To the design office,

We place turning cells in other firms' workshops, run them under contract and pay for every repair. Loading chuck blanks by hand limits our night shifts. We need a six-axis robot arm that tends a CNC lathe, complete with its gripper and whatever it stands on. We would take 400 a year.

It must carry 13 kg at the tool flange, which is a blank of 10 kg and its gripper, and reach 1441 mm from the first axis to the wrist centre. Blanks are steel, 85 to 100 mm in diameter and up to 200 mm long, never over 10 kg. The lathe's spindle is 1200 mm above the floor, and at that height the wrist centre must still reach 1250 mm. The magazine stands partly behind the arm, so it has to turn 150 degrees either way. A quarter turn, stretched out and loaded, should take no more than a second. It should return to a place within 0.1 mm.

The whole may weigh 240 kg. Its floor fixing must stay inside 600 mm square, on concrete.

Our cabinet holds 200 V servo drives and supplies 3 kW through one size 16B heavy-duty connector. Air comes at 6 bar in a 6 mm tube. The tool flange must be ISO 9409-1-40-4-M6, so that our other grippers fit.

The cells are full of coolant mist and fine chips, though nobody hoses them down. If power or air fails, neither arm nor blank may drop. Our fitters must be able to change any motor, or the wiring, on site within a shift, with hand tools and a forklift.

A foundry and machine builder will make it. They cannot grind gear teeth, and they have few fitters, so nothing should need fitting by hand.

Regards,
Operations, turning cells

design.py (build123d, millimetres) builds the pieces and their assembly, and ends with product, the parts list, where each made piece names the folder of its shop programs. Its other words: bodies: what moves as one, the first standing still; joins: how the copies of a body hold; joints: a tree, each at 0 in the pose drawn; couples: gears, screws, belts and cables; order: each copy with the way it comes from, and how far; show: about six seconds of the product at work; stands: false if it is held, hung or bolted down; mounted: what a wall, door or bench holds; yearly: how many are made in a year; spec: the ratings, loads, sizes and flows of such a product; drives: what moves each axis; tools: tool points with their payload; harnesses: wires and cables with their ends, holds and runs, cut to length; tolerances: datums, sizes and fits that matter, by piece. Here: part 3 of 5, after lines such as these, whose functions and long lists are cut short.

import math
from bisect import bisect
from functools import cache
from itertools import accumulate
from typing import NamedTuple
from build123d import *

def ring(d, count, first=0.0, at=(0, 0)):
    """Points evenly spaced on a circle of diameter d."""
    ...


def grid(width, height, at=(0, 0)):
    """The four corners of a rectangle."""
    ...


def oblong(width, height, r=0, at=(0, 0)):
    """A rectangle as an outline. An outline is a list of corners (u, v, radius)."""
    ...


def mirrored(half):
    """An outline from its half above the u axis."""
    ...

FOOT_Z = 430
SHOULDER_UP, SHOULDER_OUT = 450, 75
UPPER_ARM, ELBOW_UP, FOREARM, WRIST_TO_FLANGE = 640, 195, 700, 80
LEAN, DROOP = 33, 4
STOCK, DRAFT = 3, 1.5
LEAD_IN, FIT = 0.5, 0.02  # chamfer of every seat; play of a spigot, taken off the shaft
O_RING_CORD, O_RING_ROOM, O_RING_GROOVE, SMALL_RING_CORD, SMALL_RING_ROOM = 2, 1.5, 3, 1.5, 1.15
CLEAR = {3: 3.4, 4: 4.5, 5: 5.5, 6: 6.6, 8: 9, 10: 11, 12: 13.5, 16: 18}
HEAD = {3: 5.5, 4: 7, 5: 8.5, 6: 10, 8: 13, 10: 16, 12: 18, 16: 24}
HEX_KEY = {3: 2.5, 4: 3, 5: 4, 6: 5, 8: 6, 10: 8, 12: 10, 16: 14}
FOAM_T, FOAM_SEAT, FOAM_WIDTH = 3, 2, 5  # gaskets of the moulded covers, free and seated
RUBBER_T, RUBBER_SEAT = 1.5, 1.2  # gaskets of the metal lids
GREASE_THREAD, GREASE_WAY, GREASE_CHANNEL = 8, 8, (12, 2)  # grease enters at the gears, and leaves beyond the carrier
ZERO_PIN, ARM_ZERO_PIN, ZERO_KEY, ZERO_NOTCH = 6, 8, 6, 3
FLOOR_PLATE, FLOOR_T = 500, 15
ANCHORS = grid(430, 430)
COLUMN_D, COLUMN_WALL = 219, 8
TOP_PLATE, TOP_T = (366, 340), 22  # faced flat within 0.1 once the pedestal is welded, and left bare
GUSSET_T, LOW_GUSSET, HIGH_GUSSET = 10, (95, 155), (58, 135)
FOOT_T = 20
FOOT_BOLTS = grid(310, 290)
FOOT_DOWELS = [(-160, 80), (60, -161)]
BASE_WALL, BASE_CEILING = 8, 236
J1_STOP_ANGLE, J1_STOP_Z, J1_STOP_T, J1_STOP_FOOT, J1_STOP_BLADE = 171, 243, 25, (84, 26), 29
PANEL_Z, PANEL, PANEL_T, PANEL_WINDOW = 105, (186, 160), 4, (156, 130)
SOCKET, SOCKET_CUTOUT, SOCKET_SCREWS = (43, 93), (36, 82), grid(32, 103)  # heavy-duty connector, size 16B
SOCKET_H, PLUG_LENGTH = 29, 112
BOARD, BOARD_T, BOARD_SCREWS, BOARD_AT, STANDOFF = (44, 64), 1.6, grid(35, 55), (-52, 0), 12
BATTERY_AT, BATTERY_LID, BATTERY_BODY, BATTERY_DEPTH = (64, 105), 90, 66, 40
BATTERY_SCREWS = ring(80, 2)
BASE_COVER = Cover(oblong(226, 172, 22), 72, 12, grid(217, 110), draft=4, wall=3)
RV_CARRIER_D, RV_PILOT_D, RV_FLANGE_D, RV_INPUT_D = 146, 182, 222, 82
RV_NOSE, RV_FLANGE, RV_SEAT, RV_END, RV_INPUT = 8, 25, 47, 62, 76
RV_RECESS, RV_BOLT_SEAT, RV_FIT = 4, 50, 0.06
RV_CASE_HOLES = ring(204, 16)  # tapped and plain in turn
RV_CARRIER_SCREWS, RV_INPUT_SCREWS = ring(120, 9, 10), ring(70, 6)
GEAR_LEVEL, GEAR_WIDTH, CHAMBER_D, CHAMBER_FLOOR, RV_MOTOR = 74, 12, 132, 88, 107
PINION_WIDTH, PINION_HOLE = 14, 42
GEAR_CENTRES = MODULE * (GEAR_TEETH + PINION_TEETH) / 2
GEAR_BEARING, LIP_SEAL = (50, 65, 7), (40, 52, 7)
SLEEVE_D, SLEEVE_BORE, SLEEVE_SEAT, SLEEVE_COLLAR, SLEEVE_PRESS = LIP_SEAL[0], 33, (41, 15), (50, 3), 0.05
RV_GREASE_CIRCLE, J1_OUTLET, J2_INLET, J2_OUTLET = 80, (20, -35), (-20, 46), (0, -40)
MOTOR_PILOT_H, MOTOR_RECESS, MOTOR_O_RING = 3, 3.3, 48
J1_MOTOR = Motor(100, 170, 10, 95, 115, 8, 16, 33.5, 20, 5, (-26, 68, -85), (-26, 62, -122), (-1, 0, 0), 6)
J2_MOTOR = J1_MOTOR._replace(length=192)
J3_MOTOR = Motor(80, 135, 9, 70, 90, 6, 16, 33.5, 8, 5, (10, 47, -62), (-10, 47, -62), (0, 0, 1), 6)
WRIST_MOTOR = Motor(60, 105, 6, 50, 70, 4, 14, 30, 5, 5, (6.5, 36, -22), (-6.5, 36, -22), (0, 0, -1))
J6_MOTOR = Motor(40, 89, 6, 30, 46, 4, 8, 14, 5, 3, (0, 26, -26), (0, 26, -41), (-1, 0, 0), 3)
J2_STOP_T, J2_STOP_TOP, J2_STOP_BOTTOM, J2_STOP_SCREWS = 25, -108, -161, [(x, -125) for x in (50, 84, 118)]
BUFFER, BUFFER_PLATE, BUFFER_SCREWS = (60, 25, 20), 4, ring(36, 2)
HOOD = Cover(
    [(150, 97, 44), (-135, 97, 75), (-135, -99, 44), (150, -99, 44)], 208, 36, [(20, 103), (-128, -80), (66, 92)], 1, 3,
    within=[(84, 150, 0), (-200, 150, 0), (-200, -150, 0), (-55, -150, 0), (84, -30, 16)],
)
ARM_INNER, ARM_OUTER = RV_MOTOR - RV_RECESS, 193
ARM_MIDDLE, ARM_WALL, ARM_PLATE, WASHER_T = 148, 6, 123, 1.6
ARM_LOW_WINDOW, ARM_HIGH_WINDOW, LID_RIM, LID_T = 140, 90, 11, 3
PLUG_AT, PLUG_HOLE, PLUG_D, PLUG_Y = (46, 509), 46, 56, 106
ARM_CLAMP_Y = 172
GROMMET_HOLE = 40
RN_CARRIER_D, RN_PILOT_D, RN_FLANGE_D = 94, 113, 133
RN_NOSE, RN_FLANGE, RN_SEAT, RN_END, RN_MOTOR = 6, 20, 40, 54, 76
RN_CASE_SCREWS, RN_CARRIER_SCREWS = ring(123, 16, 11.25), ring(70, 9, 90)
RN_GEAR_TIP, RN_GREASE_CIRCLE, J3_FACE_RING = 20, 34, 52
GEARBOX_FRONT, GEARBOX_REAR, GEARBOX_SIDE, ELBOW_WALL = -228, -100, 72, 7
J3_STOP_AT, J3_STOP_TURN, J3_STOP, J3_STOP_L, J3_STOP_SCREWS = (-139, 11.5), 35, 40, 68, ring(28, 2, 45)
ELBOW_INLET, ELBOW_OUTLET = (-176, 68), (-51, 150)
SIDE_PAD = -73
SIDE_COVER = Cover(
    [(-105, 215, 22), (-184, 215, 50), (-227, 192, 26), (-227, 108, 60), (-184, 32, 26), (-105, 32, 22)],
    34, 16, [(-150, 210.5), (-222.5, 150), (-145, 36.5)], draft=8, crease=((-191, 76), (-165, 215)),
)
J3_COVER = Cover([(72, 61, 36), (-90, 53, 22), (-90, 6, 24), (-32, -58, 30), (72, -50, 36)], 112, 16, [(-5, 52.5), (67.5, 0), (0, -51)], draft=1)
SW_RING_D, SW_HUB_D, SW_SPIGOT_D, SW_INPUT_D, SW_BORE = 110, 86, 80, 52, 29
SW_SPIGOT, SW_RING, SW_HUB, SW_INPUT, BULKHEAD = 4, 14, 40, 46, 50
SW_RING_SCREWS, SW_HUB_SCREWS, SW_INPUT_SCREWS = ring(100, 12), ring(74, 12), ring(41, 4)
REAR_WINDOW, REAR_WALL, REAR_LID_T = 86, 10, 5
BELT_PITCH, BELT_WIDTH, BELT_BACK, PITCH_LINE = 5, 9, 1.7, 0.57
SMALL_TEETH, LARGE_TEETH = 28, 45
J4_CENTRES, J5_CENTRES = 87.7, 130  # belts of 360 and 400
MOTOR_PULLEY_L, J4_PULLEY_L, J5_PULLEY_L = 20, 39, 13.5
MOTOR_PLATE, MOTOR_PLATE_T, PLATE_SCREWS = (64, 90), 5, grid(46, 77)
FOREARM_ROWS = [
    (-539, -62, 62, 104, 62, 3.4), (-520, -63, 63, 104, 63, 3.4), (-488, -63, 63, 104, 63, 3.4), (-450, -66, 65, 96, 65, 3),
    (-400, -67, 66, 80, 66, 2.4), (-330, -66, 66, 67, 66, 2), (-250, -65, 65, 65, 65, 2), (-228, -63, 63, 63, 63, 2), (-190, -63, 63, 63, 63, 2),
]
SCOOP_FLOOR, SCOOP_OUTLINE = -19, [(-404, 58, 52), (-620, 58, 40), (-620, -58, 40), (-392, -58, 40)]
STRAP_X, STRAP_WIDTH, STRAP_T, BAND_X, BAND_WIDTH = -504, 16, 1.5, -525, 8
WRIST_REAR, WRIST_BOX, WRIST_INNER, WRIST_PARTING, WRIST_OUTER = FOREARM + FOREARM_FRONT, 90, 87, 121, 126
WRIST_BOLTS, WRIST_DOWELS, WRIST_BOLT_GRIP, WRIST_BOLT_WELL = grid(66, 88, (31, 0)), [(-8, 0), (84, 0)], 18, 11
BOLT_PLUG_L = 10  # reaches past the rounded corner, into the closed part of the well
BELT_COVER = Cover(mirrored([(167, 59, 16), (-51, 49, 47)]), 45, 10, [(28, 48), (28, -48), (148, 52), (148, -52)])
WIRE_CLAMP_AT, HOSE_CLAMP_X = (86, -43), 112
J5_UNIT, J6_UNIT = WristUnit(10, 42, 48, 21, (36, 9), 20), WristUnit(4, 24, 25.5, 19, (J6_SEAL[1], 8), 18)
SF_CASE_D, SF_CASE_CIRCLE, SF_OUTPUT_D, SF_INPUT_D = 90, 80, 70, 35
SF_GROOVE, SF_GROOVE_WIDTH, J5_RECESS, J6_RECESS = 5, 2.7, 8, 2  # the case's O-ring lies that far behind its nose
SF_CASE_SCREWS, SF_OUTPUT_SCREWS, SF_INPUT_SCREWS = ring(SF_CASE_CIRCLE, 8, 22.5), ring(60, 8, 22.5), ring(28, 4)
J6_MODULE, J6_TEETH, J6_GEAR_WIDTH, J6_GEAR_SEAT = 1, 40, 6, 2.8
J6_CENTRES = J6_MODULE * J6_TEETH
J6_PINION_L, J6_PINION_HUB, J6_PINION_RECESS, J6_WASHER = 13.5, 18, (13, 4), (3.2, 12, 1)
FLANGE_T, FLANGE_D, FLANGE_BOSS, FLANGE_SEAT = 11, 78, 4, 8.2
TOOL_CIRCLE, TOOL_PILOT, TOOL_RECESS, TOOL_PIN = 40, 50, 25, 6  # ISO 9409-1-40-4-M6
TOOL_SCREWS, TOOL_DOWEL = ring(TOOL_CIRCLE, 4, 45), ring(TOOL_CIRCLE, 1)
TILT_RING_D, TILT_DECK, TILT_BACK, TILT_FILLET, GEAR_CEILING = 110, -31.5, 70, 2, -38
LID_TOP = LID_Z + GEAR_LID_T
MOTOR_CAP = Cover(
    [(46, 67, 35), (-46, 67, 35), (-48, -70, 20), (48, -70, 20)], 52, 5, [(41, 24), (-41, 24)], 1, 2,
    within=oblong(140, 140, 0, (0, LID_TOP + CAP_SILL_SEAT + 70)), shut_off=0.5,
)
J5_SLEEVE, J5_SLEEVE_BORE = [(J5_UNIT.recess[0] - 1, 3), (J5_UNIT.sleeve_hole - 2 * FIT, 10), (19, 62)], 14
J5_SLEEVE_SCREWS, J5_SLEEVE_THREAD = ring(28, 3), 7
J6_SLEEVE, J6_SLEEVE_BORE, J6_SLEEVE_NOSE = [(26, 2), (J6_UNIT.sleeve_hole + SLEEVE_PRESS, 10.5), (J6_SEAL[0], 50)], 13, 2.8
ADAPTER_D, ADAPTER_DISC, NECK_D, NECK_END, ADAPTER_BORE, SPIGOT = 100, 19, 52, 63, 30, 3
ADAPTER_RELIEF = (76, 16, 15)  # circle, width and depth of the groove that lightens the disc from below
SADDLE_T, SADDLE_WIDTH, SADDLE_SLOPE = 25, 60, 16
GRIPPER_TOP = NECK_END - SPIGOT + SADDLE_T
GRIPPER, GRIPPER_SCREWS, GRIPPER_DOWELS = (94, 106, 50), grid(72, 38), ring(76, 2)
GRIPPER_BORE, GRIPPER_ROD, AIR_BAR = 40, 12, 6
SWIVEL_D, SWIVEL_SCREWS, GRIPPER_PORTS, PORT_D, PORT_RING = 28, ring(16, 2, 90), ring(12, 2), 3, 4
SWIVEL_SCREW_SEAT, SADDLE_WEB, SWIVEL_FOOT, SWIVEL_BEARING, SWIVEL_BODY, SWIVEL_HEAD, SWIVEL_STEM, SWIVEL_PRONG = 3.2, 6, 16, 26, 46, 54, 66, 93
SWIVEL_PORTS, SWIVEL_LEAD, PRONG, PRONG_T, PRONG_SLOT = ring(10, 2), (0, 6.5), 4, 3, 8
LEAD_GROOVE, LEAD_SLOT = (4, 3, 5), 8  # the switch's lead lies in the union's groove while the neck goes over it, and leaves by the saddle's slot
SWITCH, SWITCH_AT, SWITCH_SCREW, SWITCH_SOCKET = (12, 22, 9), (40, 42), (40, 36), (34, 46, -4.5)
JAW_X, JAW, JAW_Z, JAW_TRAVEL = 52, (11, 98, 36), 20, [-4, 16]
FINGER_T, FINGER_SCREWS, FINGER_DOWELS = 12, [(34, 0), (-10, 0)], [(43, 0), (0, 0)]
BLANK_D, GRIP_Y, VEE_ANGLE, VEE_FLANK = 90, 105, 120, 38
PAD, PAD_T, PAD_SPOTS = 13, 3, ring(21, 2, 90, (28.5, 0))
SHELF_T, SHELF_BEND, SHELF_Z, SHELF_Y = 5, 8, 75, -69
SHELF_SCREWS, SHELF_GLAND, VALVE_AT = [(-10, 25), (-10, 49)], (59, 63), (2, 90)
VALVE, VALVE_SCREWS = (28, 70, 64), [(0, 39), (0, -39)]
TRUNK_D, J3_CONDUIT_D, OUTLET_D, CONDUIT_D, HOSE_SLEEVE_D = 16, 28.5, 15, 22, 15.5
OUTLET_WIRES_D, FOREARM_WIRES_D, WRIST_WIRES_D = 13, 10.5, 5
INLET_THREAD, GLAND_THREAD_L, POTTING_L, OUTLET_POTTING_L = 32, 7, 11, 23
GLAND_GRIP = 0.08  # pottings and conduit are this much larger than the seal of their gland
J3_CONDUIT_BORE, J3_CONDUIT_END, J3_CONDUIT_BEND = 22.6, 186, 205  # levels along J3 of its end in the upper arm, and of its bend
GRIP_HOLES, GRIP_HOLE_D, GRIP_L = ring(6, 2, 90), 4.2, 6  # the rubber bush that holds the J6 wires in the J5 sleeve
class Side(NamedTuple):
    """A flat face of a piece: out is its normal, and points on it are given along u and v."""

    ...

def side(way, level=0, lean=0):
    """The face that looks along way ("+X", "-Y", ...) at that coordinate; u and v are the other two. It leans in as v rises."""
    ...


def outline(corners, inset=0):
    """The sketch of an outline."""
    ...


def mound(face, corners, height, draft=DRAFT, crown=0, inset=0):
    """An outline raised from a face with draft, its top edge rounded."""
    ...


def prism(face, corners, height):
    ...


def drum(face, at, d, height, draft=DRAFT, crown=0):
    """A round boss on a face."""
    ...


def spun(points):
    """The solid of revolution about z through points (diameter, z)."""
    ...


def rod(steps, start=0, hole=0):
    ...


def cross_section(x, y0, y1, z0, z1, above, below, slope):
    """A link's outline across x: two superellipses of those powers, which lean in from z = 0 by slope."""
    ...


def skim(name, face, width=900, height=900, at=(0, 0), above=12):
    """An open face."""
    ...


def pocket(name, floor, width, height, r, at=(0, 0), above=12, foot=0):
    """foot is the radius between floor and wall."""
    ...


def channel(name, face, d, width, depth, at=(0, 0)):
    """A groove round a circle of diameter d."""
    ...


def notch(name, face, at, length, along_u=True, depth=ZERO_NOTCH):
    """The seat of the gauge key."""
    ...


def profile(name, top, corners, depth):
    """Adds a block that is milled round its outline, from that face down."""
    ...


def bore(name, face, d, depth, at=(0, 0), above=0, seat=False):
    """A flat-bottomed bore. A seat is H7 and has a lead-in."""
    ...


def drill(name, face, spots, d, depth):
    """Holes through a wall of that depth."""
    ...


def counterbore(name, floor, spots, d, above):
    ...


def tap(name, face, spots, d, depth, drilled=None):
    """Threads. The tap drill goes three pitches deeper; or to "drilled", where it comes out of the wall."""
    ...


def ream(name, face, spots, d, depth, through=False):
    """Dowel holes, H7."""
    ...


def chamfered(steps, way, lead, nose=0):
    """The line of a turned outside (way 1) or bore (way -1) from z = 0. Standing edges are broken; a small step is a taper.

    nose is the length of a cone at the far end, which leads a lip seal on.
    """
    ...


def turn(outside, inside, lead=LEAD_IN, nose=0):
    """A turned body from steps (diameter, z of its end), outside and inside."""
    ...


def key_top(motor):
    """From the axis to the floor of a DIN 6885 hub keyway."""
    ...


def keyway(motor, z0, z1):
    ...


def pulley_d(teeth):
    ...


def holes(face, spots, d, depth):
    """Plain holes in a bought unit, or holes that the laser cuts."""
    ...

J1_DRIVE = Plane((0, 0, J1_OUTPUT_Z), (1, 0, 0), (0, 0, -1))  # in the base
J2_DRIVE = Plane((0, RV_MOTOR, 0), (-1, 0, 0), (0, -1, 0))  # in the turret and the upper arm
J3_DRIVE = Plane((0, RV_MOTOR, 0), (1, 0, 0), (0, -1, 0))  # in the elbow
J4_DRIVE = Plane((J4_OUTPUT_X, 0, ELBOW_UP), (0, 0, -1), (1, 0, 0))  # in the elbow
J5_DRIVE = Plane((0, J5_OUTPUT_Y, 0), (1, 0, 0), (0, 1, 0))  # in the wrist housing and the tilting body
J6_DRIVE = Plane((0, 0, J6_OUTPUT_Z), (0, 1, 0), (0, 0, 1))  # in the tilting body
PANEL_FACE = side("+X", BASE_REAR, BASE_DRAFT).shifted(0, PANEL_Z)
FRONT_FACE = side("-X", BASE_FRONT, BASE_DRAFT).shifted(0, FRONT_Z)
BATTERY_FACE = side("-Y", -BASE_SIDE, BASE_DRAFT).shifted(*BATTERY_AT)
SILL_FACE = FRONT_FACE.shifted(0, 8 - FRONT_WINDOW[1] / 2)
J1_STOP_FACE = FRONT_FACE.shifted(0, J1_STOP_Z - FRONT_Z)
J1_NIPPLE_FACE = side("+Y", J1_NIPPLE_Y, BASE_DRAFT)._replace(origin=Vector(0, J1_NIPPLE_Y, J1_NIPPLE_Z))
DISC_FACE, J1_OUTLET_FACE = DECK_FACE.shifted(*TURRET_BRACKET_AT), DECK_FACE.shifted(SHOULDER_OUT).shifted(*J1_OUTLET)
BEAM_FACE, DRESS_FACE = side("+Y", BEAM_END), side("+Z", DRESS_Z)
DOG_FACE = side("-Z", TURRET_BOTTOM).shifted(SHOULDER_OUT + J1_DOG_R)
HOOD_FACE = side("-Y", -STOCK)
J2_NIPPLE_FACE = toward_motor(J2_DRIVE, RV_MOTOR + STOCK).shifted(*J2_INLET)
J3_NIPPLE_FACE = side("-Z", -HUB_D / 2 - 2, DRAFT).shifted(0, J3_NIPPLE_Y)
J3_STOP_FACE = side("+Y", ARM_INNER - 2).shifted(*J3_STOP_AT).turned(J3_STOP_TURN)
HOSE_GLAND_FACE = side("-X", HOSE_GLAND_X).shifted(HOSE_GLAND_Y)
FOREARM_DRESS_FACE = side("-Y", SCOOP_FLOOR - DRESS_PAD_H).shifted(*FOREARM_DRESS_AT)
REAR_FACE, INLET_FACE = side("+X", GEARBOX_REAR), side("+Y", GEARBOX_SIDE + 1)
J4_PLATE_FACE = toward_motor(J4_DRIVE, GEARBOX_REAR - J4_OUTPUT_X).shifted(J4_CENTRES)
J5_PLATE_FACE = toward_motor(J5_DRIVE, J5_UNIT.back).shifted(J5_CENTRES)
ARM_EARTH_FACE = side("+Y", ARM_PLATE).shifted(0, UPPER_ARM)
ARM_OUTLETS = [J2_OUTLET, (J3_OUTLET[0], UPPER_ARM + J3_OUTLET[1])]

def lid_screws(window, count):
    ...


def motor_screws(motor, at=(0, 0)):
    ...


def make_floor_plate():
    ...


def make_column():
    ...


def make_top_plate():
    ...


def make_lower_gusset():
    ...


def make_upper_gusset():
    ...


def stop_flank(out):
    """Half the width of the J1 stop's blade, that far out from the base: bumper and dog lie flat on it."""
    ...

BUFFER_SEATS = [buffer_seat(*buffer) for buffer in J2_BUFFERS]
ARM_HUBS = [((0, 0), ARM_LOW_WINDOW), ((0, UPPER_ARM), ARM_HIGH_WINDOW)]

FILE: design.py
def make_tool_flange():
    """ISO 9409-1-40-4-M6, with its face on z = 0."""
    face = side("-Z")
    with BuildPart() as flange:
        turn([(TOOL_PILOT - FIT, FLANGE_BOSS), (FLANGE_D, FLANGE_T + J6_RECESS)],
             [(TOOL_RECESS, 6), (20, FLANGE_T), (SF_OUTPUT_D, FLANGE_T + J6_RECESS)])
        tap("tool screws", face, TOOL_SCREWS, 6, FLANGE_T, FLANGE_T)
        ream("tool dowel", face, TOOL_DOWEL, TOOL_PIN, 6.5)
        drill("output screws", side("-Z", FLANGE_BOSS), SF_OUTPUT_SCREWS, CLEAR[4], FLANGE_T - FLANGE_BOSS)
        counterbore("output screw heads", side("-Z", FLANGE_SEAT), SF_OUTPUT_SCREWS, 7.5, FLANGE_SEAT - FLANGE_BOSS)
        notch("zero notch", side("-Z", FLANGE_BOSS), (FLANGE_D / 2 + 2, 0), 12, depth=2 * ZERO_NOTCH)
    return flange.part


# ---------------------------------------------------------------- Gripper; z points away from the tool flange

def make_gripper_adapter():
    length = SPIGOT + NECK_END
    with BuildPart() as adapter:
        turn([(ADAPTER_D, SPIGOT + ADAPTER_DISC), (NECK_D - 2 * FIT, length)], [(TOOL_PILOT, SPIGOT), (ADAPTER_BORE, length)], 1)
        drill("tool screws", side("-Z", SPIGOT), TOOL_SCREWS, CLEAR[6], NECK_END)
        ream("flange dowel", side("-Z", SPIGOT), TOOL_DOWEL, TOOL_PIN, 6)
        ream("saddle dowel", side("+Z", length), TOOL_DOWEL, TOOL_PIN, 6)
        channel("relief", side("+Z", SPIGOT + ADAPTER_DISC), *ADAPTER_RELIEF)
        drill("vent", side("-Y", -NECK_D / 2), [(0, SPIGOT + ADAPTER_DISC + 7)], 8, 13)
    return adapter.part


def make_gripper_saddle():
    """The air passes its web, so that the gripper comes off without a hose being touched."""
    top, bottom = side("-Z"), side("+Z", SADDLE_T)
    wide, narrow = GRIPPER[0] / 2, GRIPPER[0] / 2 - SADDLE_T * math.tan(math.radians(SADDLE_SLOPE))
    with BuildPart() as saddle:
        with BuildSketch(Plane.XZ):
            Polygon((-narrow, 0), (narrow, 0), (wide, SADDLE_T), (-wide, SADDLE_T), align=None)
        extrude(amount=SADDLE_WIDTH / 2, both=True)
        bore("neck seat", top, NECK_D, SPIGOT, seat=True)
        ream("dowel", top.shifted(depth=SPIGOT), TOOL_DOWEL, TOOL_PIN, 6.5)
        bore("valve seat", top, ADAPTER_BORE, SADDLE_T - SADDLE_WEB)
        pocket("lead slot and drain", bottom.back(SADDLE_WEB + 1), LEAD_SLOT, SADDLE_WIDTH / 2, 3.5, (0, SADDLE_WIDTH / 3), SADDLE_T)
        drill("air ports", bottom, GRIPPER_PORTS, PORT_D, SADDLE_WEB)
        counterbore("port O-rings", bottom.shifted(depth=SMALL_RING_ROOM), GRIPPER_PORTS, PORT_RING + 2 * SMALL_RING_CORD, SMALL_RING_ROOM)
        drill("union screws", bottom, SWIVEL_SCREWS, CLEAR[3], SADDLE_WEB)
        counterbore("union screw heads", bottom.shifted(depth=SWIVEL_SCREW_SEAT), SWIVEL_SCREWS, 6, SWIVEL_SCREW_SEAT)
        drill("tool screws", bottom, TOOL_SCREWS, CLEAR[6], SADDLE_T - SPIGOT)
        counterbore("tool screw heads", bottom.shifted(depth=14), TOOL_SCREWS, 11, 14)
        tap("gripper screws", bottom, GRIPPER_SCREWS, 5, 13)
        ream("gripper dowels", bottom, GRIPPER_DOWELS, 4, 6)
    return saddle.part


VEE_SIN, VEE_COS = math.sin(math.radians(VEE_ANGLE / 2)), math.cos(math.radians(VEE_ANGLE / 2))
VEE_ROOT = Vector((BLANK_D / 2 + PAD_T) / VEE_SIN, GRIP_Y)
VEE_FLANKS = [Side(VEE_ROOT, Vector(-VEE_SIN, -hand * VEE_COS), Vector(-VEE_COS, hand * VEE_SIN), Vector(0, 0, 1)) for hand in (1, -1)]
FINGER_BACK = side("+X", JAW_X + JAW[0] + FINGER_T)


def make_finger():
    """Its tail is pinned and screwed to the jaw. Two pads on each flank keep the blank from tilting."""
    (far, near), inner, outer, clear = VEE_FLANKS, JAW_X + JAW[0], FINGER_BACK.origin.X, GRIPPER[1] / 2 + 3
    vee = [(far.point(VEE_FLANK, 0, 14), 4), (far.point(VEE_FLANK), 1), (VEE_ROOT, 6.5), (near.point(VEE_FLANK), 1)]
    top = side("+Z", JAW[2] / 2)
    with BuildPart() as finger:
        profile("outline", top, [(inner, -18, 2), (outer, -18, 2), (outer, GRIP_Y, 20), *[(p.X, p.Y, r) for p, r in vee],
                                 (inner - 12, clear, 3), (inner, clear, 6.5)], JAW[2])
        skim("underside", top.back(JAW[2]))
        drill("screws", FINGER_BACK, FINGER_SCREWS, CLEAR[6], FINGER_T)
        ream("dowels", FINGER_BACK, FINGER_DOWELS, 4, FINGER_T, through=True)
        for k, flank in enumerate(VEE_FLANKS, 1):
            tap(f"pads {k}", flank, PAD_SPOTS, 4, 7.5)
    return finger.part


def clamp_reach(d):
    """From the middle of a cushioned clamp to its screw."""
    return d / 2 + 8


# ---------------------------------------------------------------- Bought: motors

def socket_size(motor, power):
    """Across, out from the motor, and along the plug."""
    if motor.frame == 100:
        return (30, 36, 34) if power else (20, 24, 30)  # M23 and M12 angled receptacles
    return (16, 14, 16) if motor.frame == 80 else (12, 12, 12)


def motor_body(motor):
    """Stator, brake and encoder housings behind the flange face, which lies on z = 0."""
    cap, waist = round(0.2 * motor.length), motor.frame - 1
    with BuildPart() as body:
        extrude(outline(oblong(motor.frame, motor.frame, motor.frame / 10)), -motor.flange)
        with BuildSketch(Plane.XY.offset(-motor.flange)):
            Rectangle(waist, waist)
            with Locations(*grid(motor.frame, motor.frame)):
                relief = motor.frame - motor.circle * math.sqrt(0.5) + HEAD[motor.screw] + 2
                RectangleRounded(relief, relief, HEAD[motor.screw] / 2 + 1, mode=Mode.SUBTRACT)
        extrude(amount=motor.flange + cap - motor.length)
        add(drum(side("-Z", cap - motor.length), (0, 0), 0.86 * motor.frame, cap, 3, motor.frame / 12))
        add(rod([(motor.pilot - FIT, MOTOR_PILOT_H)]))
        for mouth, power in ((motor.power_socket, True), (motor.encoder_socket, False)):
            across, high, long = socket_size(motor, power)
            back = -Vector(motor.plug_way)
            add(prism(Side(Vector(mouth), back, Vector(0, 1, 0).cross(back), Vector(0, 1, 0)), oblong(across, high + 2, 2, (0, -1)), long))
        add(rod([(d + 0.6, z) for d, z in rotor_steps(motor, 0.5)], 1.5 - motor.length + 2), mode=Mode.SUBTRACT)
        holes(side("+Z"), motor_screws(motor), CLEAR[motor.screw], motor.flange)
    return body.part


def rotor_steps(motor, play=0):
    """Encoder disc, brake disc and magnets on one shaft."""
    journal, steps = motor.shaft + 4, []
    for d, start, end in ((0.5, 0.92, 0.9), (0.62, 0.74, 0.7), (0.56, 0.58, 0.12)):
        steps += [(journal, round(-start * motor.length) - play), (round(d * motor.frame), round(-end * motor.length) + play)]
    return steps + [(journal, motor.shoulder)]

def motor_rotor(motor):
    with BuildPart() as rotor:
        add(rod(rotor_steps(motor) + [(motor.shaft - FIT, motor.shaft_length)], 4 - motor.length))
        key = key_top(motor) - 0.2
        add(prism(side("+Z", motor.shoulder), oblong(key, motor.key - FIT, 0, (key / 2, 0)), motor.shaft_length - motor.shoulder - 1))
        if motor.shaft_thread:
            holes(side("+Z", motor.shaft_length), [(0, 0)], motor.shaft_thread, 3 * motor.shaft_thread)
    return rotor.part


def make_j1_motor():
    return motor_body(J1_MOTOR)


def make_j1_rotor():
    return motor_rotor(J1_MOTOR)


def make_j2_motor():
    return motor_body(J2_MOTOR)


def make_j2_rotor():
    return motor_rotor(J2_MOTOR)


def make_j3_motor():
    return motor_body(J3_MOTOR)


def make_j3_rotor():
    return motor_rotor(J3_MOTOR)


def make_wrist_motor():
    return motor_body(WRIST_MOTOR)


def make_wrist_rotor():
    return motor_rotor(WRIST_MOTOR)


def make_j6_motor():
    return motor_body(J6_MOTOR)


def make_j6_rotor():
    return motor_rotor(J6_MOTOR)


# ---------------------------------------------------------------- Bought: reducers, each with its output bearing

def make_hollow_reducer_case():
    with BuildPart() as case:
        add(rod([(RV_PILOT_D - RV_FIT, RV_FLANGE), (RV_FLANGE_D, RV_SEAT), (RV_PILOT_D - RV_FIT, RV_END)], RV_NOSE))
        add(rod([(RV_CARRIER_D + 0.1, 19.9), (164.1, 54.1), (RV_CARRIER_D + 0.1, RV_END)]), mode=Mode.SUBTRACT)
        holes(side("+Z", RV_SEAT), RV_CASE_HOLES[::2], 10, RV_SEAT - RV_FLANGE)
        holes(side("+Z", RV_SEAT), RV_CASE_HOLES[1::2], CLEAR[10], RV_SEAT - RV_FLANGE)
    return case.part


def hollow_carrier():
    add(rod([(RV_CARRIER_D - RV_FIT, 20), (164, 54), (RV_CARRIER_D - RV_FIT, RV_END)]))
    add(rod([(SLEEVE_COLLAR[0] + 1, SLEEVE_COLLAR[1]), SLEEVE_SEAT, (43, 39.9), (66.1, 50.1), (56.1, RV_END)]), mode=Mode.SUBTRACT)
    holes(side("-Z"), ring(RV_GREASE_CIRCLE, 3, 30), GREASE_WAY, RV_END)  # the way past the discs and crank bearings


def make_j1_reducer_carrier():
    """The through-bolted type; liquid gasket seals its face and its screws."""
    with BuildPart() as carrier:
        hollow_carrier()
        holes(side("-Z"), RV_CARRIER_SCREWS, CLEAR[10], RV_END)
        holes(side("+Z", RV_END), RV_CARRIER_SCREWS, 17.5, RV_END - RV_BOLT_SEAT)
    return carrier.part


def make_j2_reducer_carrier():
    """The type with blind threads."""
    with BuildPart() as carrier:
        hollow_carrier()
        holes(side("-Z"), RV_CARRIER_SCREWS, 10, 24)
    return carrier.part


def make_hollow_reducer_input():
    with BuildPart() as shaft:
        add(rod([(66, 50), (56, RV_END + 3), (RV_INPUT_D - FIT, RV_INPUT)], 40, SLEEVE_D + 3))
        holes(side("+Z", RV_INPUT), RV_INPUT_SCREWS, 5, RV_INPUT - RV_END - 3)
    return shaft.part


def make_j3_reducer_case():
    with BuildPart() as case:
        add(rod([(RN_PILOT_D - FIT, RN_FLANGE), (RN_FLANGE_D, RN_SEAT), (RN_PILOT_D - FIT, RN_END)], RN_NOSE))
        add(rod([(RN_CARRIER_D + 0.1, 13.9), (104.1, 48.1), (RN_CARRIER_D + 0.1, RN_END)]), mode=Mode.SUBTRACT)
        holes(side("+Z", RN_SEAT), RN_CASE_SCREWS, CLEAR[5], RN_SEAT - RN_FLANGE)
    return case.part


def make_j3_reducer_carrier():
    with BuildPart() as carrier:
        add(rod([(RN_CARRIER_D - FIT, 14), (104, 48), (RN_CARRIER_D - FIT, RN_END)]))
        add(rod([(18.2, 37), (28, RN_END)], RN_GEAR_TIP - 8), mode=Mode.SUBTRACT)
        holes(side("-Z"), RN_CARRIER_SCREWS, 8, 18)
        holes(side("-Z"), ring(RN_GREASE_CIRCLE, 3, 30), GREASE_WAY, RN_END)
    return carrier.part


def make_j3_input_gear():
    """Sold with the reducer, bored and keyed for the motor."""
    end, tip = RN_MOTOR - J3_MOTOR.shoulder, RN_MOTOR - J3_MOTOR.shaft_length - 0.5
    with BuildPart() as gear:
        add(rod([(18, 38), (26, end)], RN_GEAR_TIP, CLEAR[6]))
        add(rod([(J3_MOTOR.shaft, end)], tip), mode=Mode.SUBTRACT)
        keyway(J3_MOTOR, tip, end)
    return gear.part


def make_j4_reducer_ring():
    with BuildPart() as output:
        add(rod([(SW_SPIGOT_D - FIT, 0), (SW_RING_D, SW_RING)], -SW_SPIGOT, SW_BORE))
        add(rod([(92.1, 11.1), (SW_HUB_D + 0.1, SW_RING)], 2.9), mode=Mode.SUBTRACT)
        holes(side("+Z", SW_RING), SW_RING_SCREWS, CLEAR[4], SW_RING)
    return output.part


def make_j4_reducer_hub():
    with BuildPart() as hub:
        add(rod([(92, 11), (SW_HUB_D - FIT, SW_HUB)], 3, SW_INPUT_D + 0.1))
        add(rod([(62.1, 26.1)], 13.9), mode=Mode.SUBTRACT)
        holes(side("+Z", SW_HUB), SW_HUB_SCREWS, 4, 12)
    return hub.part


def make_j4_wave_generator():
    with BuildPart() as generator:
        add(rod([(SW_INPUT_D - FIT, 14), (62, 26), (SW_INPUT_D - FIT, SW_INPUT)], 3.5, SW_BORE))
        holes(side("+Z", SW_INPUT), SW_INPUT_SCREWS, 4, 11)
    return generator.part


def wrist_case(size):
    groove = size.nose + SF_GROOVE - SF_GROOVE_WIDTH / 2
    with BuildPart() as case:
        add(rod([(SF_CASE_D - FIT, size.back)], size.nose, SF_INPUT_D + 0.1))
        add(rod([(SF_OUTPUT_D + 0.1, size.nose + 1.9), (74.1, size.nose + 9.1), (SF_OUTPUT_D + 0.1, size.back - 2.9)]), mode=Mode.SUBTRACT)
        add(rod([(SF_CASE_D, groove + SF_GROOVE_WIDTH)], groove, SF_CASE_D - 2 * O_RING_ROOM), mode=Mode.SUBTRACT)
        holes(side("+Z", size.back), SF_CASE_SCREWS, 4, 10.5)
    return case.part


def wrist_output(size):
    """The bearing's inner ring, with the flexspline."""
    with BuildPart() as output:
        add(rod([(SF_OUTPUT_D - FIT, size.nose + 2), (74, size.nose + 9), (SF_OUTPUT_D - FIT, size.back - 3)]))
        add(rod([size.recess, (size.sleeve_hole, size.nose + 8.9), (50.1, size.back - 3)]), mode=Mode.SUBTRACT)
        holes(side("-Z"), SF_OUTPUT_SCREWS, 4, 11)
    return output.part


def wrist_wave_generator(size):
    with BuildPart() as generator:
        add(rod([(50, size.back - 3), (SF_INPUT_D - FIT, size.input)], size.back - 11, size.bore))
        holes(side("+Z", size.input), SF_INPUT_SCREWS, 3, 8.5)
    return generator.part


def make_j5_reducer_case():
    return wrist_case(J5_UNIT)


def make_j5_reducer_output():
    """Ordered with tapped holes for the cable sleeve."""
    with BuildPart() as output:
        add(wrist_output(J5_UNIT))
        holes(side("-Z", J5_UNIT.recess[1]), J5_SLEEVE_SCREWS, 3, J5_SLEEVE_THREAD)
    return output.part


def make_j5_wave_generator():
    return wrist_wave_generator(J5_UNIT)


def make_j6_reducer_case():
    return wrist_case(J6_UNIT)


def make_j6_reducer_output():
    return wrist_output(J6_UNIT)


def make_j6_wave_generator():
    return wrist_wave_generator(J6_UNIT)


def belt(large_teeth, centres):
    """The motor pulley lies on +x. Drawn as its back, without teeth"""
    radii = pulley_d(large_teeth) / 2, pulley_d(SMALL_TEETH) / 2
    lean = math.asin((radii[0] - radii[1]) / centres)
    with BuildPart() as band:
        with BuildSketch():
            for grown, mode in ((BELT_BACK, Mode.ADD), (0, Mode.SUBTRACT)):
                (ax, ay), (bx, by) = [(x + (r + grown) * math.sin(lean), (r + grown) * math.cos(lean)) for x, r in zip((0, centres), radii)]
                with BuildLine():
                    ThreePointArc((ax, ay), (-radii[0] - grown, 0), (ax, -ay))
                    Line((ax, -ay), (bx, -by))
                    ThreePointArc((bx, -by), (centres + radii[1] + grown, 0), (bx, by))
                    Line((bx, by), (ax, ay))
                make_face(mode=mode)
        extrude(amount=BELT_WIDTH)
    return band.part


def make_j4_belt():
    return belt(LARGE_TEETH, J4_CENTRES)


def make_j5_belt():
    return belt(SMALL_TEETH, J5_CENTRES)


# ---------------------------------------------------------------- Bought: gripper, valve, connectors, cable fittings

GRIPPER_RODS = [(6.4, 14), (-30, 27)]  # the rack, and the piston rod
JAW_FACE = side("+X", JAW_X + JAW[0]).shifted(0, JAW_Z)
JAW_SCREWS, JAW_DOWELS = [sorted({(hand * y, z) for y, z in spots for hand in (1, -1)}) for spots in (FINGER_SCREWS, FINGER_DOWELS)]


def make_gripper_body():
    length, width, height = GRIPPER
    with BuildPart() as body:
        extrude(outline(oblong(length, width, 2)), height)
        holes(side("-Z"), GRIPPER_PORTS, PORT_D, 6)
        holes(side("-Z"), [SWITCH_SCREW], 3, 8)
        holes(side("-Z"), GRIPPER_DOWELS, 4, 6.5)
        holes(side("+X", length / 2), GRIPPER_RODS, GRIPPER_ROD + 0.06, length - 3)
        holes(side("-X", -length / 2), [(-y, z) for y, z in GRIPPER_RODS], GRIPPER_ROD + 0.06, length - 3)
        holes(side("+Z", height), GRIPPER_SCREWS, CLEAR[5], height)
        holes(side("+Z", height), GRIPPER_SCREWS, 9.5, 5)
    return body.part


def make_gripper_jaw():
    with BuildPart() as jaw:
        add(prism(JAW_FACE.shifted(depth=JAW[0]), oblong(*JAW[1:], 4), JAW[0]))
        add([drum(side("-X", JAW_X), at, GRIPPER_ROD, JAW_X + GRIPPER[0] / 2 - 3 + JAW_TRAVEL[0], 0) for at in GRIPPER_RODS])
        holes(JAW_FACE, JAW_SCREWS, 6, JAW[0])
        holes(JAW_FACE, JAW_DOWELS, 4, 6.5)
    return jaw.part


def make_grip_pad():
    with BuildPart() as pad:
        add(hexagon(PAD, 0, PAD_T))
        add(rod([(4, 0)], -6))
    return pad.part


def make_jaw_switch():
    """It senses the piston's magnet at two taught places: open, and closed on a blank."""
    with BuildPart() as switch:
        extrude(outline(oblong(*SWITCH[:2], 1.5, SWITCH_AT)), -SWITCH[2])
        holes(side("+Z"), [SWITCH_SCREW], CLEAR[3], SWITCH[2])
    return switch.part


def ported_block(foot, top, ports):
    """A round block with a seat under it for the O-ring of each air port; the ports are that deep."""
    add(rod([(SWIVEL_D, top)], foot))
    holes(side("-Z", foot), GRIPPER_PORTS, PORT_D, ports)
    holes(side("-Z", foot), GRIPPER_PORTS, PORT_RING + 2 * SMALL_RING_CORD, SMALL_RING_ROOM)


def make_holding_valve():
    """Each port has a check valve that only pressure in the other opens: the jaws stay shut when the air or a hose fails."""
    with BuildPart() as valve:
        ported_block(SADDLE_WEB, SWIVEL_FOOT, SWIVEL_FOOT - SADDLE_WEB)
        holes(side("-Z", SADDLE_WEB), SWIVEL_SCREWS, CLEAR[3], SWIVEL_FOOT - SADDLE_WEB)
    return valve.part


def make_swivel_body():
    width, depth, height = LEAD_GROOVE
    with BuildPart() as body:
        ported_block(SWIVEL_FOOT, SWIVEL_BODY, 6)
        holes(side("-Z", SWIVEL_FOOT), SWIVEL_SCREWS, 3, 8)
        add(prism(side("+Z", SWIVEL_FOOT), oblong(width, 2 * depth, 1, (0, -SWIVEL_D / 2)), height), mode=Mode.SUBTRACT)
        add(rod([(16.1, SWIVEL_BODY - 5.9), (12.1, SWIVEL_BODY)], SWIVEL_BEARING - 0.1), mode=Mode.SUBTRACT)
    return body.part


def make_swivel_stem():
    """With two push-in fittings. Its pointed prong stands in the slot of the J6 sleeve, so that J6 does not wind hoses and lead up."""
    head = side("+Z", SWIVEL_HEAD)
    prong = mirrored([(SWIVEL_HEAD, PRONG / 2, 0), (SWIVEL_PRONG - 2.5, PRONG / 2, 0), (SWIVEL_PRONG, 0.5, 0)])
    with BuildPart() as stem:
        add(rod([(16, SWIVEL_BODY - 6), (12, SWIVEL_BODY + 0.5), (SWIVEL_D - 4, SWIVEL_HEAD)], SWIVEL_BEARING))
        add([drum(head, at, 8, SWIVEL_STEM - SWIVEL_HEAD, 0, 0.5) for at in SWIVEL_PORTS])
        add(prism(side("-Y", -J6_SLEEVE_BORE / 2), [(x, z, r) for z, x, r in prong], PRONG_T))
    return stem.part


VALVE_PORTS = [(23, -24, 50), (23, -10, 50), (-18, -2, 57)]  # A, B and P
VALVE_SOCKET = (2, -20, 68)


def make_valve():
    width, length, height = VALVE
    with BuildPart() as valve:
        extrude(outline(oblong(14, length + 20, 4)), 4)
        extrude(outline(oblong(width, length, 2)), height - 22)
        extrude(outline(oblong(width - 2, length - 18, 3, (0, -8))), height)
        add([drum(side("-X", x), (y, z), 10, 11, 0) for x, y, z in VALVE_PORTS[:2]])
        add([drum(side("+Y", y), (x, z), 12, 16, 0) for x, y, z in VALVE_PORTS[2:]])
        add(prism(side("+Z", height), oblong(10, 8, 1, VALVE_SOCKET), VALVE_SOCKET[2] - height))
        add([drum(side("+Z", height - 22), (x, 27), 9, 16, 4) for x in (-6, 6)])  # silencers
        holes(side("+Z", 4), VALVE_SCREWS, CLEAR[4], 4)
    return valve.part


def make_socket():
    """Bulkhead housing with its insert and locking levers."""
    with BuildPart() as socket:
        extrude(outline(oblong(SOCKET[0], SOCKET[1] + 20, 5)), 4)
        extrude(outline(oblong(*SOCKET, 4)), SOCKET_H)
        extrude(outline(oblong(*SOCKET_CUTOUT, 3), 1), -8)
        for x in (-24, 21.5):
            add([prism(side("+X", x), oblong(10, 32, 4, (y, SOCKET_H)), 2.5) for y in (-30, 30)])
        add(mound(side("-Z", SOCKET_H), oblong(*SOCKET_CUTOUT, 3), 12, 0, inset=1), mode=Mode.SUBTRACT)
        holes(side("+Z", 4), SOCKET_SCREWS, CLEAR[4], 4)
    return socket.part


def make_plug():
    with BuildPart() as plug:
        extrude(outline(oblong(*SOCKET, 4)), 38)
        loft([Pos(0, 0, 38) * outline(oblong(*SOCKET, 4)), Pos(0, 0, 76) * outline(oblong(42, 54, 10))])
        extrude(outline(oblong(*SOCKET_CUTOUT, 3), 1.1), -11.5)
        add(hexagon(36, 76, 86))
        add(drum(side("+Z", 86), (0, 0), 35, PLUG_LENGTH - 86, 4, 4))
    return plug.part


def make_air_union():
    with BuildPart() as union:
        add(rod([(10, -12), (12, 14)], -18, 4))
        add(hexagon(17, 0, 5) - rod([(4, 5)]))
    return union.part


def make_union_nut():
    return nut(12, 17, 4)


def make_battery_box():
    with BuildPart() as box:
        add(mound(side("+Z"), oblong(BATTERY_LID, BATTERY_LID, 6), 4, 0, 1))
        add(mound(side("+Z"), oblong(BATTERY_BODY + 2, BATTERY_LID - 6, 6), 9, 4, 2))
        extrude(outline(oblong(BATTERY_BODY, BATTERY_BODY, 8)), -BATTERY_DEPTH)
        holes(side("+Z", 4), BATTERY_SCREWS, CLEAR[4], 4)
    return box.part


def gland(thread, cable, nose):
    with BuildPart() as fitting:
        add(rod([(thread, 0)], -GLAND_THREAD_L))
        add(hexagon(thread + 3, 0, 4))
        add(drum(side("+Z", 4), (0, 0), thread + 3, nose - 4, 0, 2))
        holes(side("+Z", nose), [(0, 0)], cable, nose + GLAND_THREAD_L)
    return fitting.part


def make_inlet_gland():
    return gland(INLET_THREAD, J3_CONDUIT_D, 22)


def make_outlet_gland():
    return gland(20, OUTLET_D, 16)


def make_hose_gland():
    return gland(20, HOSE_SLEEVE_D, 16)


def make_conduit_gland():
    return gland(25, CONDUIT_D, 18)


def potting(d, bundle, length):
    """A solid plug of resin, cast round the wires on the bench, on which a gland seals. The resin between the wires is not drawn"""
    with BuildPart() as plug:
        add(rod([(d + GLAND_GRIP, length - GLAND_THREAD_L)], -GLAND_THREAD_L, bundle))
    return plug.part


def make_j3_conduit():
    """It swings with the elbow, and its other end turns in the grommet on J3. Its corrugations are not drawn"""
    span, start = math.hypot(*ELBOW_INLET), INLET_FACE.origin.Y + POTTING_L - GLAND_THREAD_L
    with BuildPart() as conduit:
        with BuildLine() as path:
            Line((0, J3_CONDUIT_END), (0, J3_CONDUIT_BEND))
            ThreePointArc((0, J3_CONDUIT_BEND), (span / 2, J3_CONDUIT_BEND + span / 2), (span, J3_CONDUIT_BEND))
            Line((span, J3_CONDUIT_BEND), (span, start))
        with BuildSketch(Plane.XZ.offset(-J3_CONDUIT_END)):
            Circle((J3_CONDUIT_D + GLAND_GRIP) / 2)
            Circle(J3_CONDUIT_BORE / 2, mode=Mode.SUBTRACT)
        sweep(path=path.wire())
    return conduit.part


def make_wire_grip():
    """It is slit to each hole, and closes on the wires as it is pushed into the sleeve."""
    with BuildPart() as grip:
        add(spun([(0, -1.5), *[(J5_SLEEVE_BORE + over, z) for over, z in ((6, -1.5), (6, 0), (0.4, 0), (0.4, GRIP_L - 1), (-1, GRIP_L))], (0, GRIP_L)]))
        holes(side("+Z", GRIP_L), GRIP_HOLES, GRIP_HOLE_D, GRIP_L + 1.5)
    return grip.part


def cushioned_clamp(d, screw):
    """DIN 3016: its tab lies on z = 0 with the screw at the origin, and the cable runs along x."""
    reach = clamp_reach(d)
    with BuildPart() as clamp:
        add(side("+X", -6).at(reach, d / 2 + 2) * rod([(d + 4, 12)], hole=d))
        extrude(outline(oblong(11.8, reach + 6, 2, (0, reach / 2 - 3))), 1.6)
        holes(side("+Z", 1.6), [(0, 0)], CLEAR[screw], 1.6)
    return clamp.part


def make_trunk_clamp():
    return cushioned_clamp(TRUNK_D, 6)


def make_hose_clamp():
    return cushioned_clamp(HOSE_SLEEVE_D, 4)


def make_wire_clamp():
    return cushioned_clamp(WRIST_WIRES_D, 4)


def make_grommet():
    with BuildPart() as grommet:
        add(rod([(GROMMET_HOLE + 5, 0), (GROMMET_HOLE, LID_T), (GROMMET_HOLE + 8, LID_T + 4)], -2, GROMMET_HOLE - 8))
        add(rod([(GROMMET_HOLE, LID_T)], LID_T - 1, J3_CONDUIT_D))  # the lip runs in a groove of the conduit, which turns in it
    return grommet.part


def make_core_plug():
    """Its bead springs out behind the wall."""
    with BuildPart() as plug:
        add(drum(side("+Z"), (0, 0), PLUG_D, 3, 0, 2))
        add(spun([(PLUG_HOLE + over, z) for over, z in ((-6, 0), (-6, -12), (-1, -12), (2.4, -8.5), (0.4, -8), (0.4, 0))]))
    return plug.part


def make_bolt_plug():
    shank, tip = WRIST_BOLT_WELL + 0.4, -BOLT_PLUG_L - 1.5
    with BuildPart() as plug:
        add(drum(side("+Z"), (0, 0), WRIST_BOLT_WELL + 4, 1.5, 0, 1))
        add(spun([(0, 0), (shank, 0), (shank, -BOLT_PLUG_L), (WRIST_BOLT_WELL - 1, tip), (0, tip)]))
    return plug.part


def strap(width):
    _, low, high, far, near, n = FOREARM_ROWS[1]
    slope = math.tan(math.radians(DRAFT))
    inner, outer = [Plane.XZ * cross_section(0, low - t, high + t, -far - t, near + t, 2, n, slope) for t in (0, STRAP_T)]
    with BuildPart() as loop:
        extrude(Face(outer, [inner]), width / 2, both=True)
    return loop.part


def make_hose_strap():
    return strap(STRAP_WIDTH)


def make_hose_band():
    return strap(BAND_WIDTH)


# ---------------------------------------------------------------- Bought: standard parts

def hexagon(flats, z0, z1):
    return prism(side("+Z", z0), [(*p, 0) for p in ring(flats / math.cos(math.pi / 6), 6)], z1 - z0)


def tube(bore_d, d, length):
    with BuildPart() as plain:
        add(rod([(d, length)], hole=bore_d))
    return plain.part


@cache
def cap_screw(d, length):
    """ISO 4762."""
    tip = min(0.12 * d, 0.6)
    with BuildPart() as screw:
        add(spun([(0, -length), (d - 2 * tip, -length), (d, tip - length), (d, 0), (HEAD[d], 0), (HEAD[d], 0.9 * d), (0.9 * HEAD[d], d), (0, d)]))
        add(hexagon(HEX_KEY[d], 0.45 * d, d), mode=Mode.SUBTRACT)
    return screw.part


def make_cover_screw():
    """ISO 7380-2 M4x12."""
    with BuildPart() as screw:
        add(spun([(0, -12), (3.2, -12), (4, -11.6), (4, 0), (9.4, 0), (9.4, 0.8), (7.2, 0.8), (5.8, 1.7), (3.8, 2.2), (0, 2.2)]))
        add(hexagon(2.5, 0.9, 2.2), mode=Mode.SUBTRACT)
    return screw.part


@cache
def set_screw(d, length):
    """ISO 4026."""
    with BuildPart() as screw:
        add(spun([(0, -length), (d - 1, -length), (d, 0.5 - length), (d, 0), (0, 0)]))
        add(hexagon(d / 2, -0.4 * length, 0), mode=Mode.SUBTRACT)
    return screw.part


@cache
def dowel(d, length):
    """ISO 2338."""
    with BuildPart() as pin:
        add(spun([(0, 0), *chamfered([(d, length)], 1, d / 10), (0, length)]))
    return pin.part


def locating_pin(d, length, shank):
    """Ground, with an s6 shank and an f7 head."""
    with BuildPart(mode=Mode.PRIVATE) as pin:
        add(dowel(d - FIT, length))
        add(rod([(d + 0.025, shank - 0.5)], d / 5))
    return pin.part


def diamond_pin(d, length, shank):
    """Its head is relieved toward the other locator, which lies along x."""
    head = side("+Z", shank)
    with BuildPart() as pin:
        add(locating_pin(d, length, shank))
        for hand in (1, -1):
            add(prism(head, [(hand * 0.4 * d, 0, 0), *mirrored([(hand * 0.08 * d, 0.6 * d, 0), (hand * d, 0.6 * d, 0)])], length), mode=Mode.SUBTRACT)
    return pin.part


@cache
def nut(d, flats, height):
    with BuildPart() as hexagon_nut:
        add(hexagon(flats, 0, height))
        holes(side("+Z", height), [(0, 0)], d, height)
    return hexagon_nut.part


def make_sill_nut():
    """ISO 7040 M5."""
    with BuildPart() as locking:
        add(nut(5, 8, 4.7))
        add(spun([(5, 4.7), (7.5, 4.7), (6.4, 6.2), (5, 6.2)]))
    return locking.part


@cache
def o_ring(bore_d, cord=O_RING_CORD):
    with BuildPart() as seal:
        Torus((bore_d + cord) / 2, cord / 2)
    return seal.part


def make_anchor():
    """The 125 mm that are bonded into the concrete are left off"""
    with BuildPart() as anchor:
        add(rod([(16, 0)], -55))
    return anchor.part


def make_bearing_inner_ring():
    """With the row of balls."""
    with BuildPart() as inner:
        add(rod([(55, 2), (61.5, 5), (55, GEAR_BEARING[2])], hole=GEAR_BEARING[0]))
    return inner.part


def make_bearing_outer_ring():
    with BuildPart() as outer:
        add(rod([GEAR_BEARING[1:]], hole=60))
        add(rod([(61.6, 5.05)], 1.95), mode=Mode.SUBTRACT)
    return outer.part


def lip_seal(shaft, seat, width):
    """DIN 3760: its open side lies on z = 0."""
    with BuildPart() as seal:
        add(spun([(seat + 0.2, 0), (seat + 0.2, width), (shaft + 1, width), (shaft - 0.3, 2), (shaft + 3, 1),
                  (shaft + 3, width - 2), (seat - 4, width - 2), (seat - 4, 0)]))
    return seal.part


def make_buffer():
    """The screws bear on its steel plate, deep in the urethane."""
    with BuildPart() as buffer:
        add(mound(side("+Z"), oblong(*BUFFER[:2], 3), BUFFER[2], 0, 2))
        holes(side("-Z"), BUFFER_SCREWS, CLEAR[6], BUFFER_PLATE)
        holes(side("+Z", BUFFER[2]), BUFFER_SCREWS, 11, BUFFER[2] - BUFFER_PLATE)
    return buffer.part


def make_grease_nipple():
    """DIN 71412 A."""
    with BuildPart() as nipple:
        add(spun([(0, -6), (GREASE_THREAD, -6), (GREASE_THREAD, 3), (4.5, 5), (4.5, 6), (6.5, 7.5), (4.5, 10), (0, 10)]))
        add(hexagon(10, 0, 3))
    return nipple.part


def make_blanking_plug():
    with BuildPart() as plug:
        add(rod([(5, 0), (8, 3)], -4))
        add(hexagon(2.5, 0.5, 3), mode=Mode.SUBTRACT)
    return plug.part


def make_breather():
    with BuildPart() as vent:
        add(rod([(8, 0)], -7))
        add(hexagon(12, 0, 3))
        add(drum(side("+Z", 3), (0, 0), 11.5, 3, 0, 1.5))
    return vent.part


def make_eye_bolt():
    """DIN 580 M10: it lifts 230 kg."""
    with BuildPart() as bolt:
        add(rod([(10, 0), (25, 8)], -17))
        with Locations(Location((0, 0, 23), (90, 0, 0))):
            Torus(17.5, 5)
    return bolt.part


# ---------------------------------------------------------------- Places

ON_BASE = Pos(0, 0, FOOT_Z)
ON_TURRET = Pos(-SHOULDER_OUT, 0, FOOT_Z + SHOULDER_UP)
ON_ARM = ON_TURRET * Rot(0, LEAN, 0)
ON_ELBOW = ON_ARM * Pos(0, 0, UPPER_ARM) * Rot(0, -LEAN - DROOP, 0)
ON_FOREARM = ON_ELBOW * Pos(0, 0, ELBOW_UP)
ON_WRIST = ON_FOREARM * Pos(-FOREARM, 0, 0)
ON_TILT = ON_WRIST * Rot(0, DROOP, 0)
ON_TOOL = ON_TILT * Pos(0, 0, -WRIST_TO_FLANGE) * Rot(0, 180, 0)
ON_GRIPPER = ON_TOOL * Pos(0, 0, GRIPPER_TOP)

AT_J1, AT_J2 = ON_BASE * J1_DRIVE.location, ON_TURRET * J2_DRIVE.location
AT_J3, AT_J4 = ON_ELBOW * J3_DRIVE.location, ON_ELBOW * J4_DRIVE.location
AT_J5, AT_J6 = ON_WRIST * J5_DRIVE.location, ON_TILT * J6_DRIVE.location
HOLLOW_DRIVES = [AT_J1, AT_J2]
J2_CARRIER = ON_ARM * J2_DRIVE.location
J3_CARRIER = ON_ARM * Pos(0, 0, UPPER_ARM) * J3_DRIVE.location
J5_OUTPUT = ON_TILT * J5_DRIVE.location
OVER = Rot(180, 0, 0)

AT_MOTOR_1, AT_MOTOR_2 = [drive * Pos(GEAR_CENTRES, 0, RV_MOTOR) * OVER for drive in HOLLOW_DRIVES]
AT_MOTOR_3 = AT_J3 * Pos(0, 0, RN_MOTOR) * OVER * Rot(0, 0, 90)
AT_MOTOR_4 = ON_ELBOW * J4_PLATE_FACE.at(depth=-MOTOR_PLATE_T) * OVER * Rot(0, 0, 90)
AT_MOTOR_5 = ON_WRIST * J5_PLATE_FACE.at() * Rot(0, 0, 180)
AT_MOTOR_6 = ON_TILT * Pos(0, J6_CENTRES, LID_TOP) * OVER * Rot(0, 0, 90)
MAIN_MOTORS = [AT_MOTOR_1, AT_MOTOR_2]
J6_ROTOR = AT_MOTOR_6 * Rot(0, 0, 180 / J6_TEETH)
J6_PINION = J6_ROTOR * Pos(0, 0, J6_MOTOR.shoulder + J6_PINION_L) * OVER
J6_PINION_SEAT = J6_PINION * Pos(0, 0, J6_PINION_RECESS[1]) * OVER
PINION_END = J1_MOTOR.shoulder + PINION_WIDTH
MOTOR_PLATES = [ON_ELBOW * J4_PLATE_FACE.at(), ON_WRIST * J5_PLATE_FACE.at()]
MOTOR_PULLEYS = [AT_MOTOR_4 * Pos(0, 0, MOTOR_PLATE_T + 4 + MOTOR_PULLEY_L) * OVER, AT_MOTOR_5 * Pos(0, 0, 8)]
J4_PULLEY, J5_PULLEY, J6_GEAR = AT_J4 * Pos(0, 0, SW_INPUT - 2), AT_J5 * Pos(0, 0, J5_UNIT.input - 1), AT_J6 * Pos(0, 0, J6_UNIT.input - 1)

ON_PANEL = ON_BASE * PANEL_FACE.at(depth=-RUBBER_SEAT)
ON_SOCKET, ON_SPACERS = ON_PANEL * Pos(0, 0, PANEL_T), ON_PANEL * Pos(*BOARD_AT)
ON_BOARD = ON_SPACERS * Pos(0, 0, -STANDOFF) * Rot(0, 180, 0)
ARM_EARTH = ON_ARM * ARM_EARTH_FACE.at()
ON_BATTERY = ON_BASE * BATTERY_FACE.at()
ON_BRACKETS = [ON_BASE * SILL_FACE.back(BASE_WALL).at() * Rot(0, 0, 180), ON_TURRET * DISC_FACE.at()]
ON_LIDS = [ON_ARM * side("+Y", ARM_OUTER + RUBBER_SEAT).at(*at) for at, _ in ARM_HUBS]
ARM_LID_SCREWS = [lid_screws(ARM_LOW_WINDOW, 6), lid_screws(ARM_HIGH_WINDOW, 4)]
ON_REAR_LID = ON_ELBOW * REAR_FACE.at(0, ELBOW_UP, -RUBBER_SEAT)
UNDER_LID, UNDER_COVER, IN_GROOVE = Pos(0, 0, -RUBBER_SEAT), Pos(0, 0, -FOAM_SEAT), Pos(0, 0, -O_RING_ROOM / 2)
ON_SHELF = ON_ELBOW * Pos(GEARBOX_REAR, SHELF_Y, SHELF_Z) * Rot(0, 0, -90)
ON_VALVE = ON_SHELF * Pos(*VALVE_AT, SHELF_T)
ON_INLET = ON_ELBOW * INLET_FACE.at(*ELBOW_INLET)
ON_OUTLET = ON_ELBOW * REAR_FACE.at(*ELBOW_OUTLET)
CONDUIT_GLANDS = [ON_SHELF * Pos(*SHELF_GLAND) * OVER, ON_REAR_LID * Pos(0, 0, REAR_LID_T)]
TRUNK_CLAMP = ON_ARM * side("-Y", ARM_CLAMP_Y).at(*PLUG_AT) * Rot(0, 0, 90)
HOSE_GLAND, FOREARM_DRESS = ON_FOREARM * HOSE_GLAND_FACE.at(), ON_FOREARM * FOREARM_DRESS_FACE.at()

HOSE_CLAMP = ON_WRIST * side("-Y", SCOOP_FLOOR).at(HOSE_CLAMP_X, -clamp_reach(HOSE_SLEEVE_D))
WIRE_CLAMP = ON_WRIST * side("+Y", WRIST_OUTER).at(*WIRE_CLAMP_AT)
J5_SLEEVE_MOUTH = J5_OUTPUT * Pos(0, 0, J5_UNIT.recess[1] - J5_SLEEVE[0][1])
J1_STOP = ON_BASE * Plane(J1_STOP_FACE.origin, -J1_STOP_FACE.out, J1_STOP_FACE.v).location
J1_BUMPERS = [J1_STOP * Pos(-J1_STOP_T / 2, hand * stop_flank(J1_STOP_T / 2), (J1_STOP_FOOT[1] + J1_STOP_BLADE) / 2)
              * Rot(0, 0, hand * (J1_STOP_ANGLE - 180)) * Rot(-90 * hand, 0, 0) for hand in (1, -1)]
UNDER_TAIL = ON_TURRET * DOG_FACE.at()
J2_STOP = ON_TURRET * BEAM_FACE.back(-J2_STOP_T).at()
BUFFERS = [J2_STOP * seat.at() for seat in BUFFER_SEATS]
ON_J3_STOP = ON_ELBOW * J3_STOP_FACE.at()
J3_BUMPERS = [ON_J3_STOP * side(flank, -J3_STOP / 2).at(0, ARM_MIDDLE - J3_STOP_FACE.origin.Y) for flank in ("-X", "-Y")]
NIPPLES = [ON_BASE * J1_NIPPLE_FACE.at(), ON_TURRET * J2_NIPPLE_FACE.at(), ON_ELBOW * J3_NIPPLE_FACE.at()]
GREASE_PLUGS = [ON_TURRET * J1_OUTLET_FACE.at(), *[ON_ARM * side("+Y", ARM_PLATE).at(*at) for at in ARM_OUTLETS]]
COVERS = [
    (ON_BASE * FRONT_FACE.at(depth=-FOAM_SEAT), BASE_COVER), (ON_TURRET * HOOD_FACE.at(), HOOD),
    (ON_ELBOW * side("-Y", -FOAM_SEAT).at(), J3_COVER), (ON_ELBOW * side("-Y", SIDE_PAD - FOAM_SEAT).at(), SIDE_COVER),
    (ON_WRIST * Pos(0, WRIST_OUTER + FOAM_SEAT, 0) * Rot(-90, 0, 0), BELT_COVER), (ON_TILT * side("-Y", TILT_BACK - FOAM_SEAT).at(), MOTOR_CAP),
]
ON_SWIVEL = ON_GRIPPER * OVER
JAWS = [ON_GRIPPER, ON_GRIPPER * Rot(0, 0, 180)]
FINGERS = [ON_GRIPPER * Pos(0, 0, JAW_Z) * Rot(0, angle, 0) for angle in (0, 180)]
FOOT_PIN = ON_BASE * Plane((*FOOT_DOWELS[1], -12), Vector(FOOT_DOWELS[0]) - Vector(FOOT_DOWELS[1])).location
GUSSETS = [Rot(0, 0, 90 * k) * Pos(COLUMN_D / 2, 0, 0) for k in range(4)]


def upright(place, spots, z):
    """Places on a level of a frame, for screws whose heads point along its z."""
    return [place * Pos(*spot, z) for spot in spots]


def inverted(place, spots, z):
    return [at * OVER for at in upright(place, spots, z)]


def each(piece, *groups):
    return [place * piece for places in groups for place in places]


if __name__ == "__main__":
    assembly = Compound(children=[
        Pos(0, 0, 0) * make_floor_plate(),  # Floor plate-1
        Pos(0, 0, FLOOR_T) * make_column(),  # Column-1
        Pos(0, 0, FOOT_Z - TOP_T) * make_top_plate(),  # Top plate-1
        *each(make_lower_gusset(), [at * Pos(0, GUSSET_T / 2, FLOOR_T) * Rot(90, 0, 0) for at in GUSSETS]),  # Lower gusset
        *each(make_upper_gusset(), [at * Pos(0, -GUSSET_T / 2, FOOT_Z - TOP_T) * Rot(-90, 0, 0) for at in GUSSETS]),  # Upper gusset
        *each(make_anchor(), upright(Pos(), ANCHORS, 55)),  # Anchor
        *each(tube(17, 30, 3), upright(Pos(), ANCHORS, FLOOR_T), upright(ON_BASE, FOOT_BOLTS, FOOT_T)),  # Washer M16
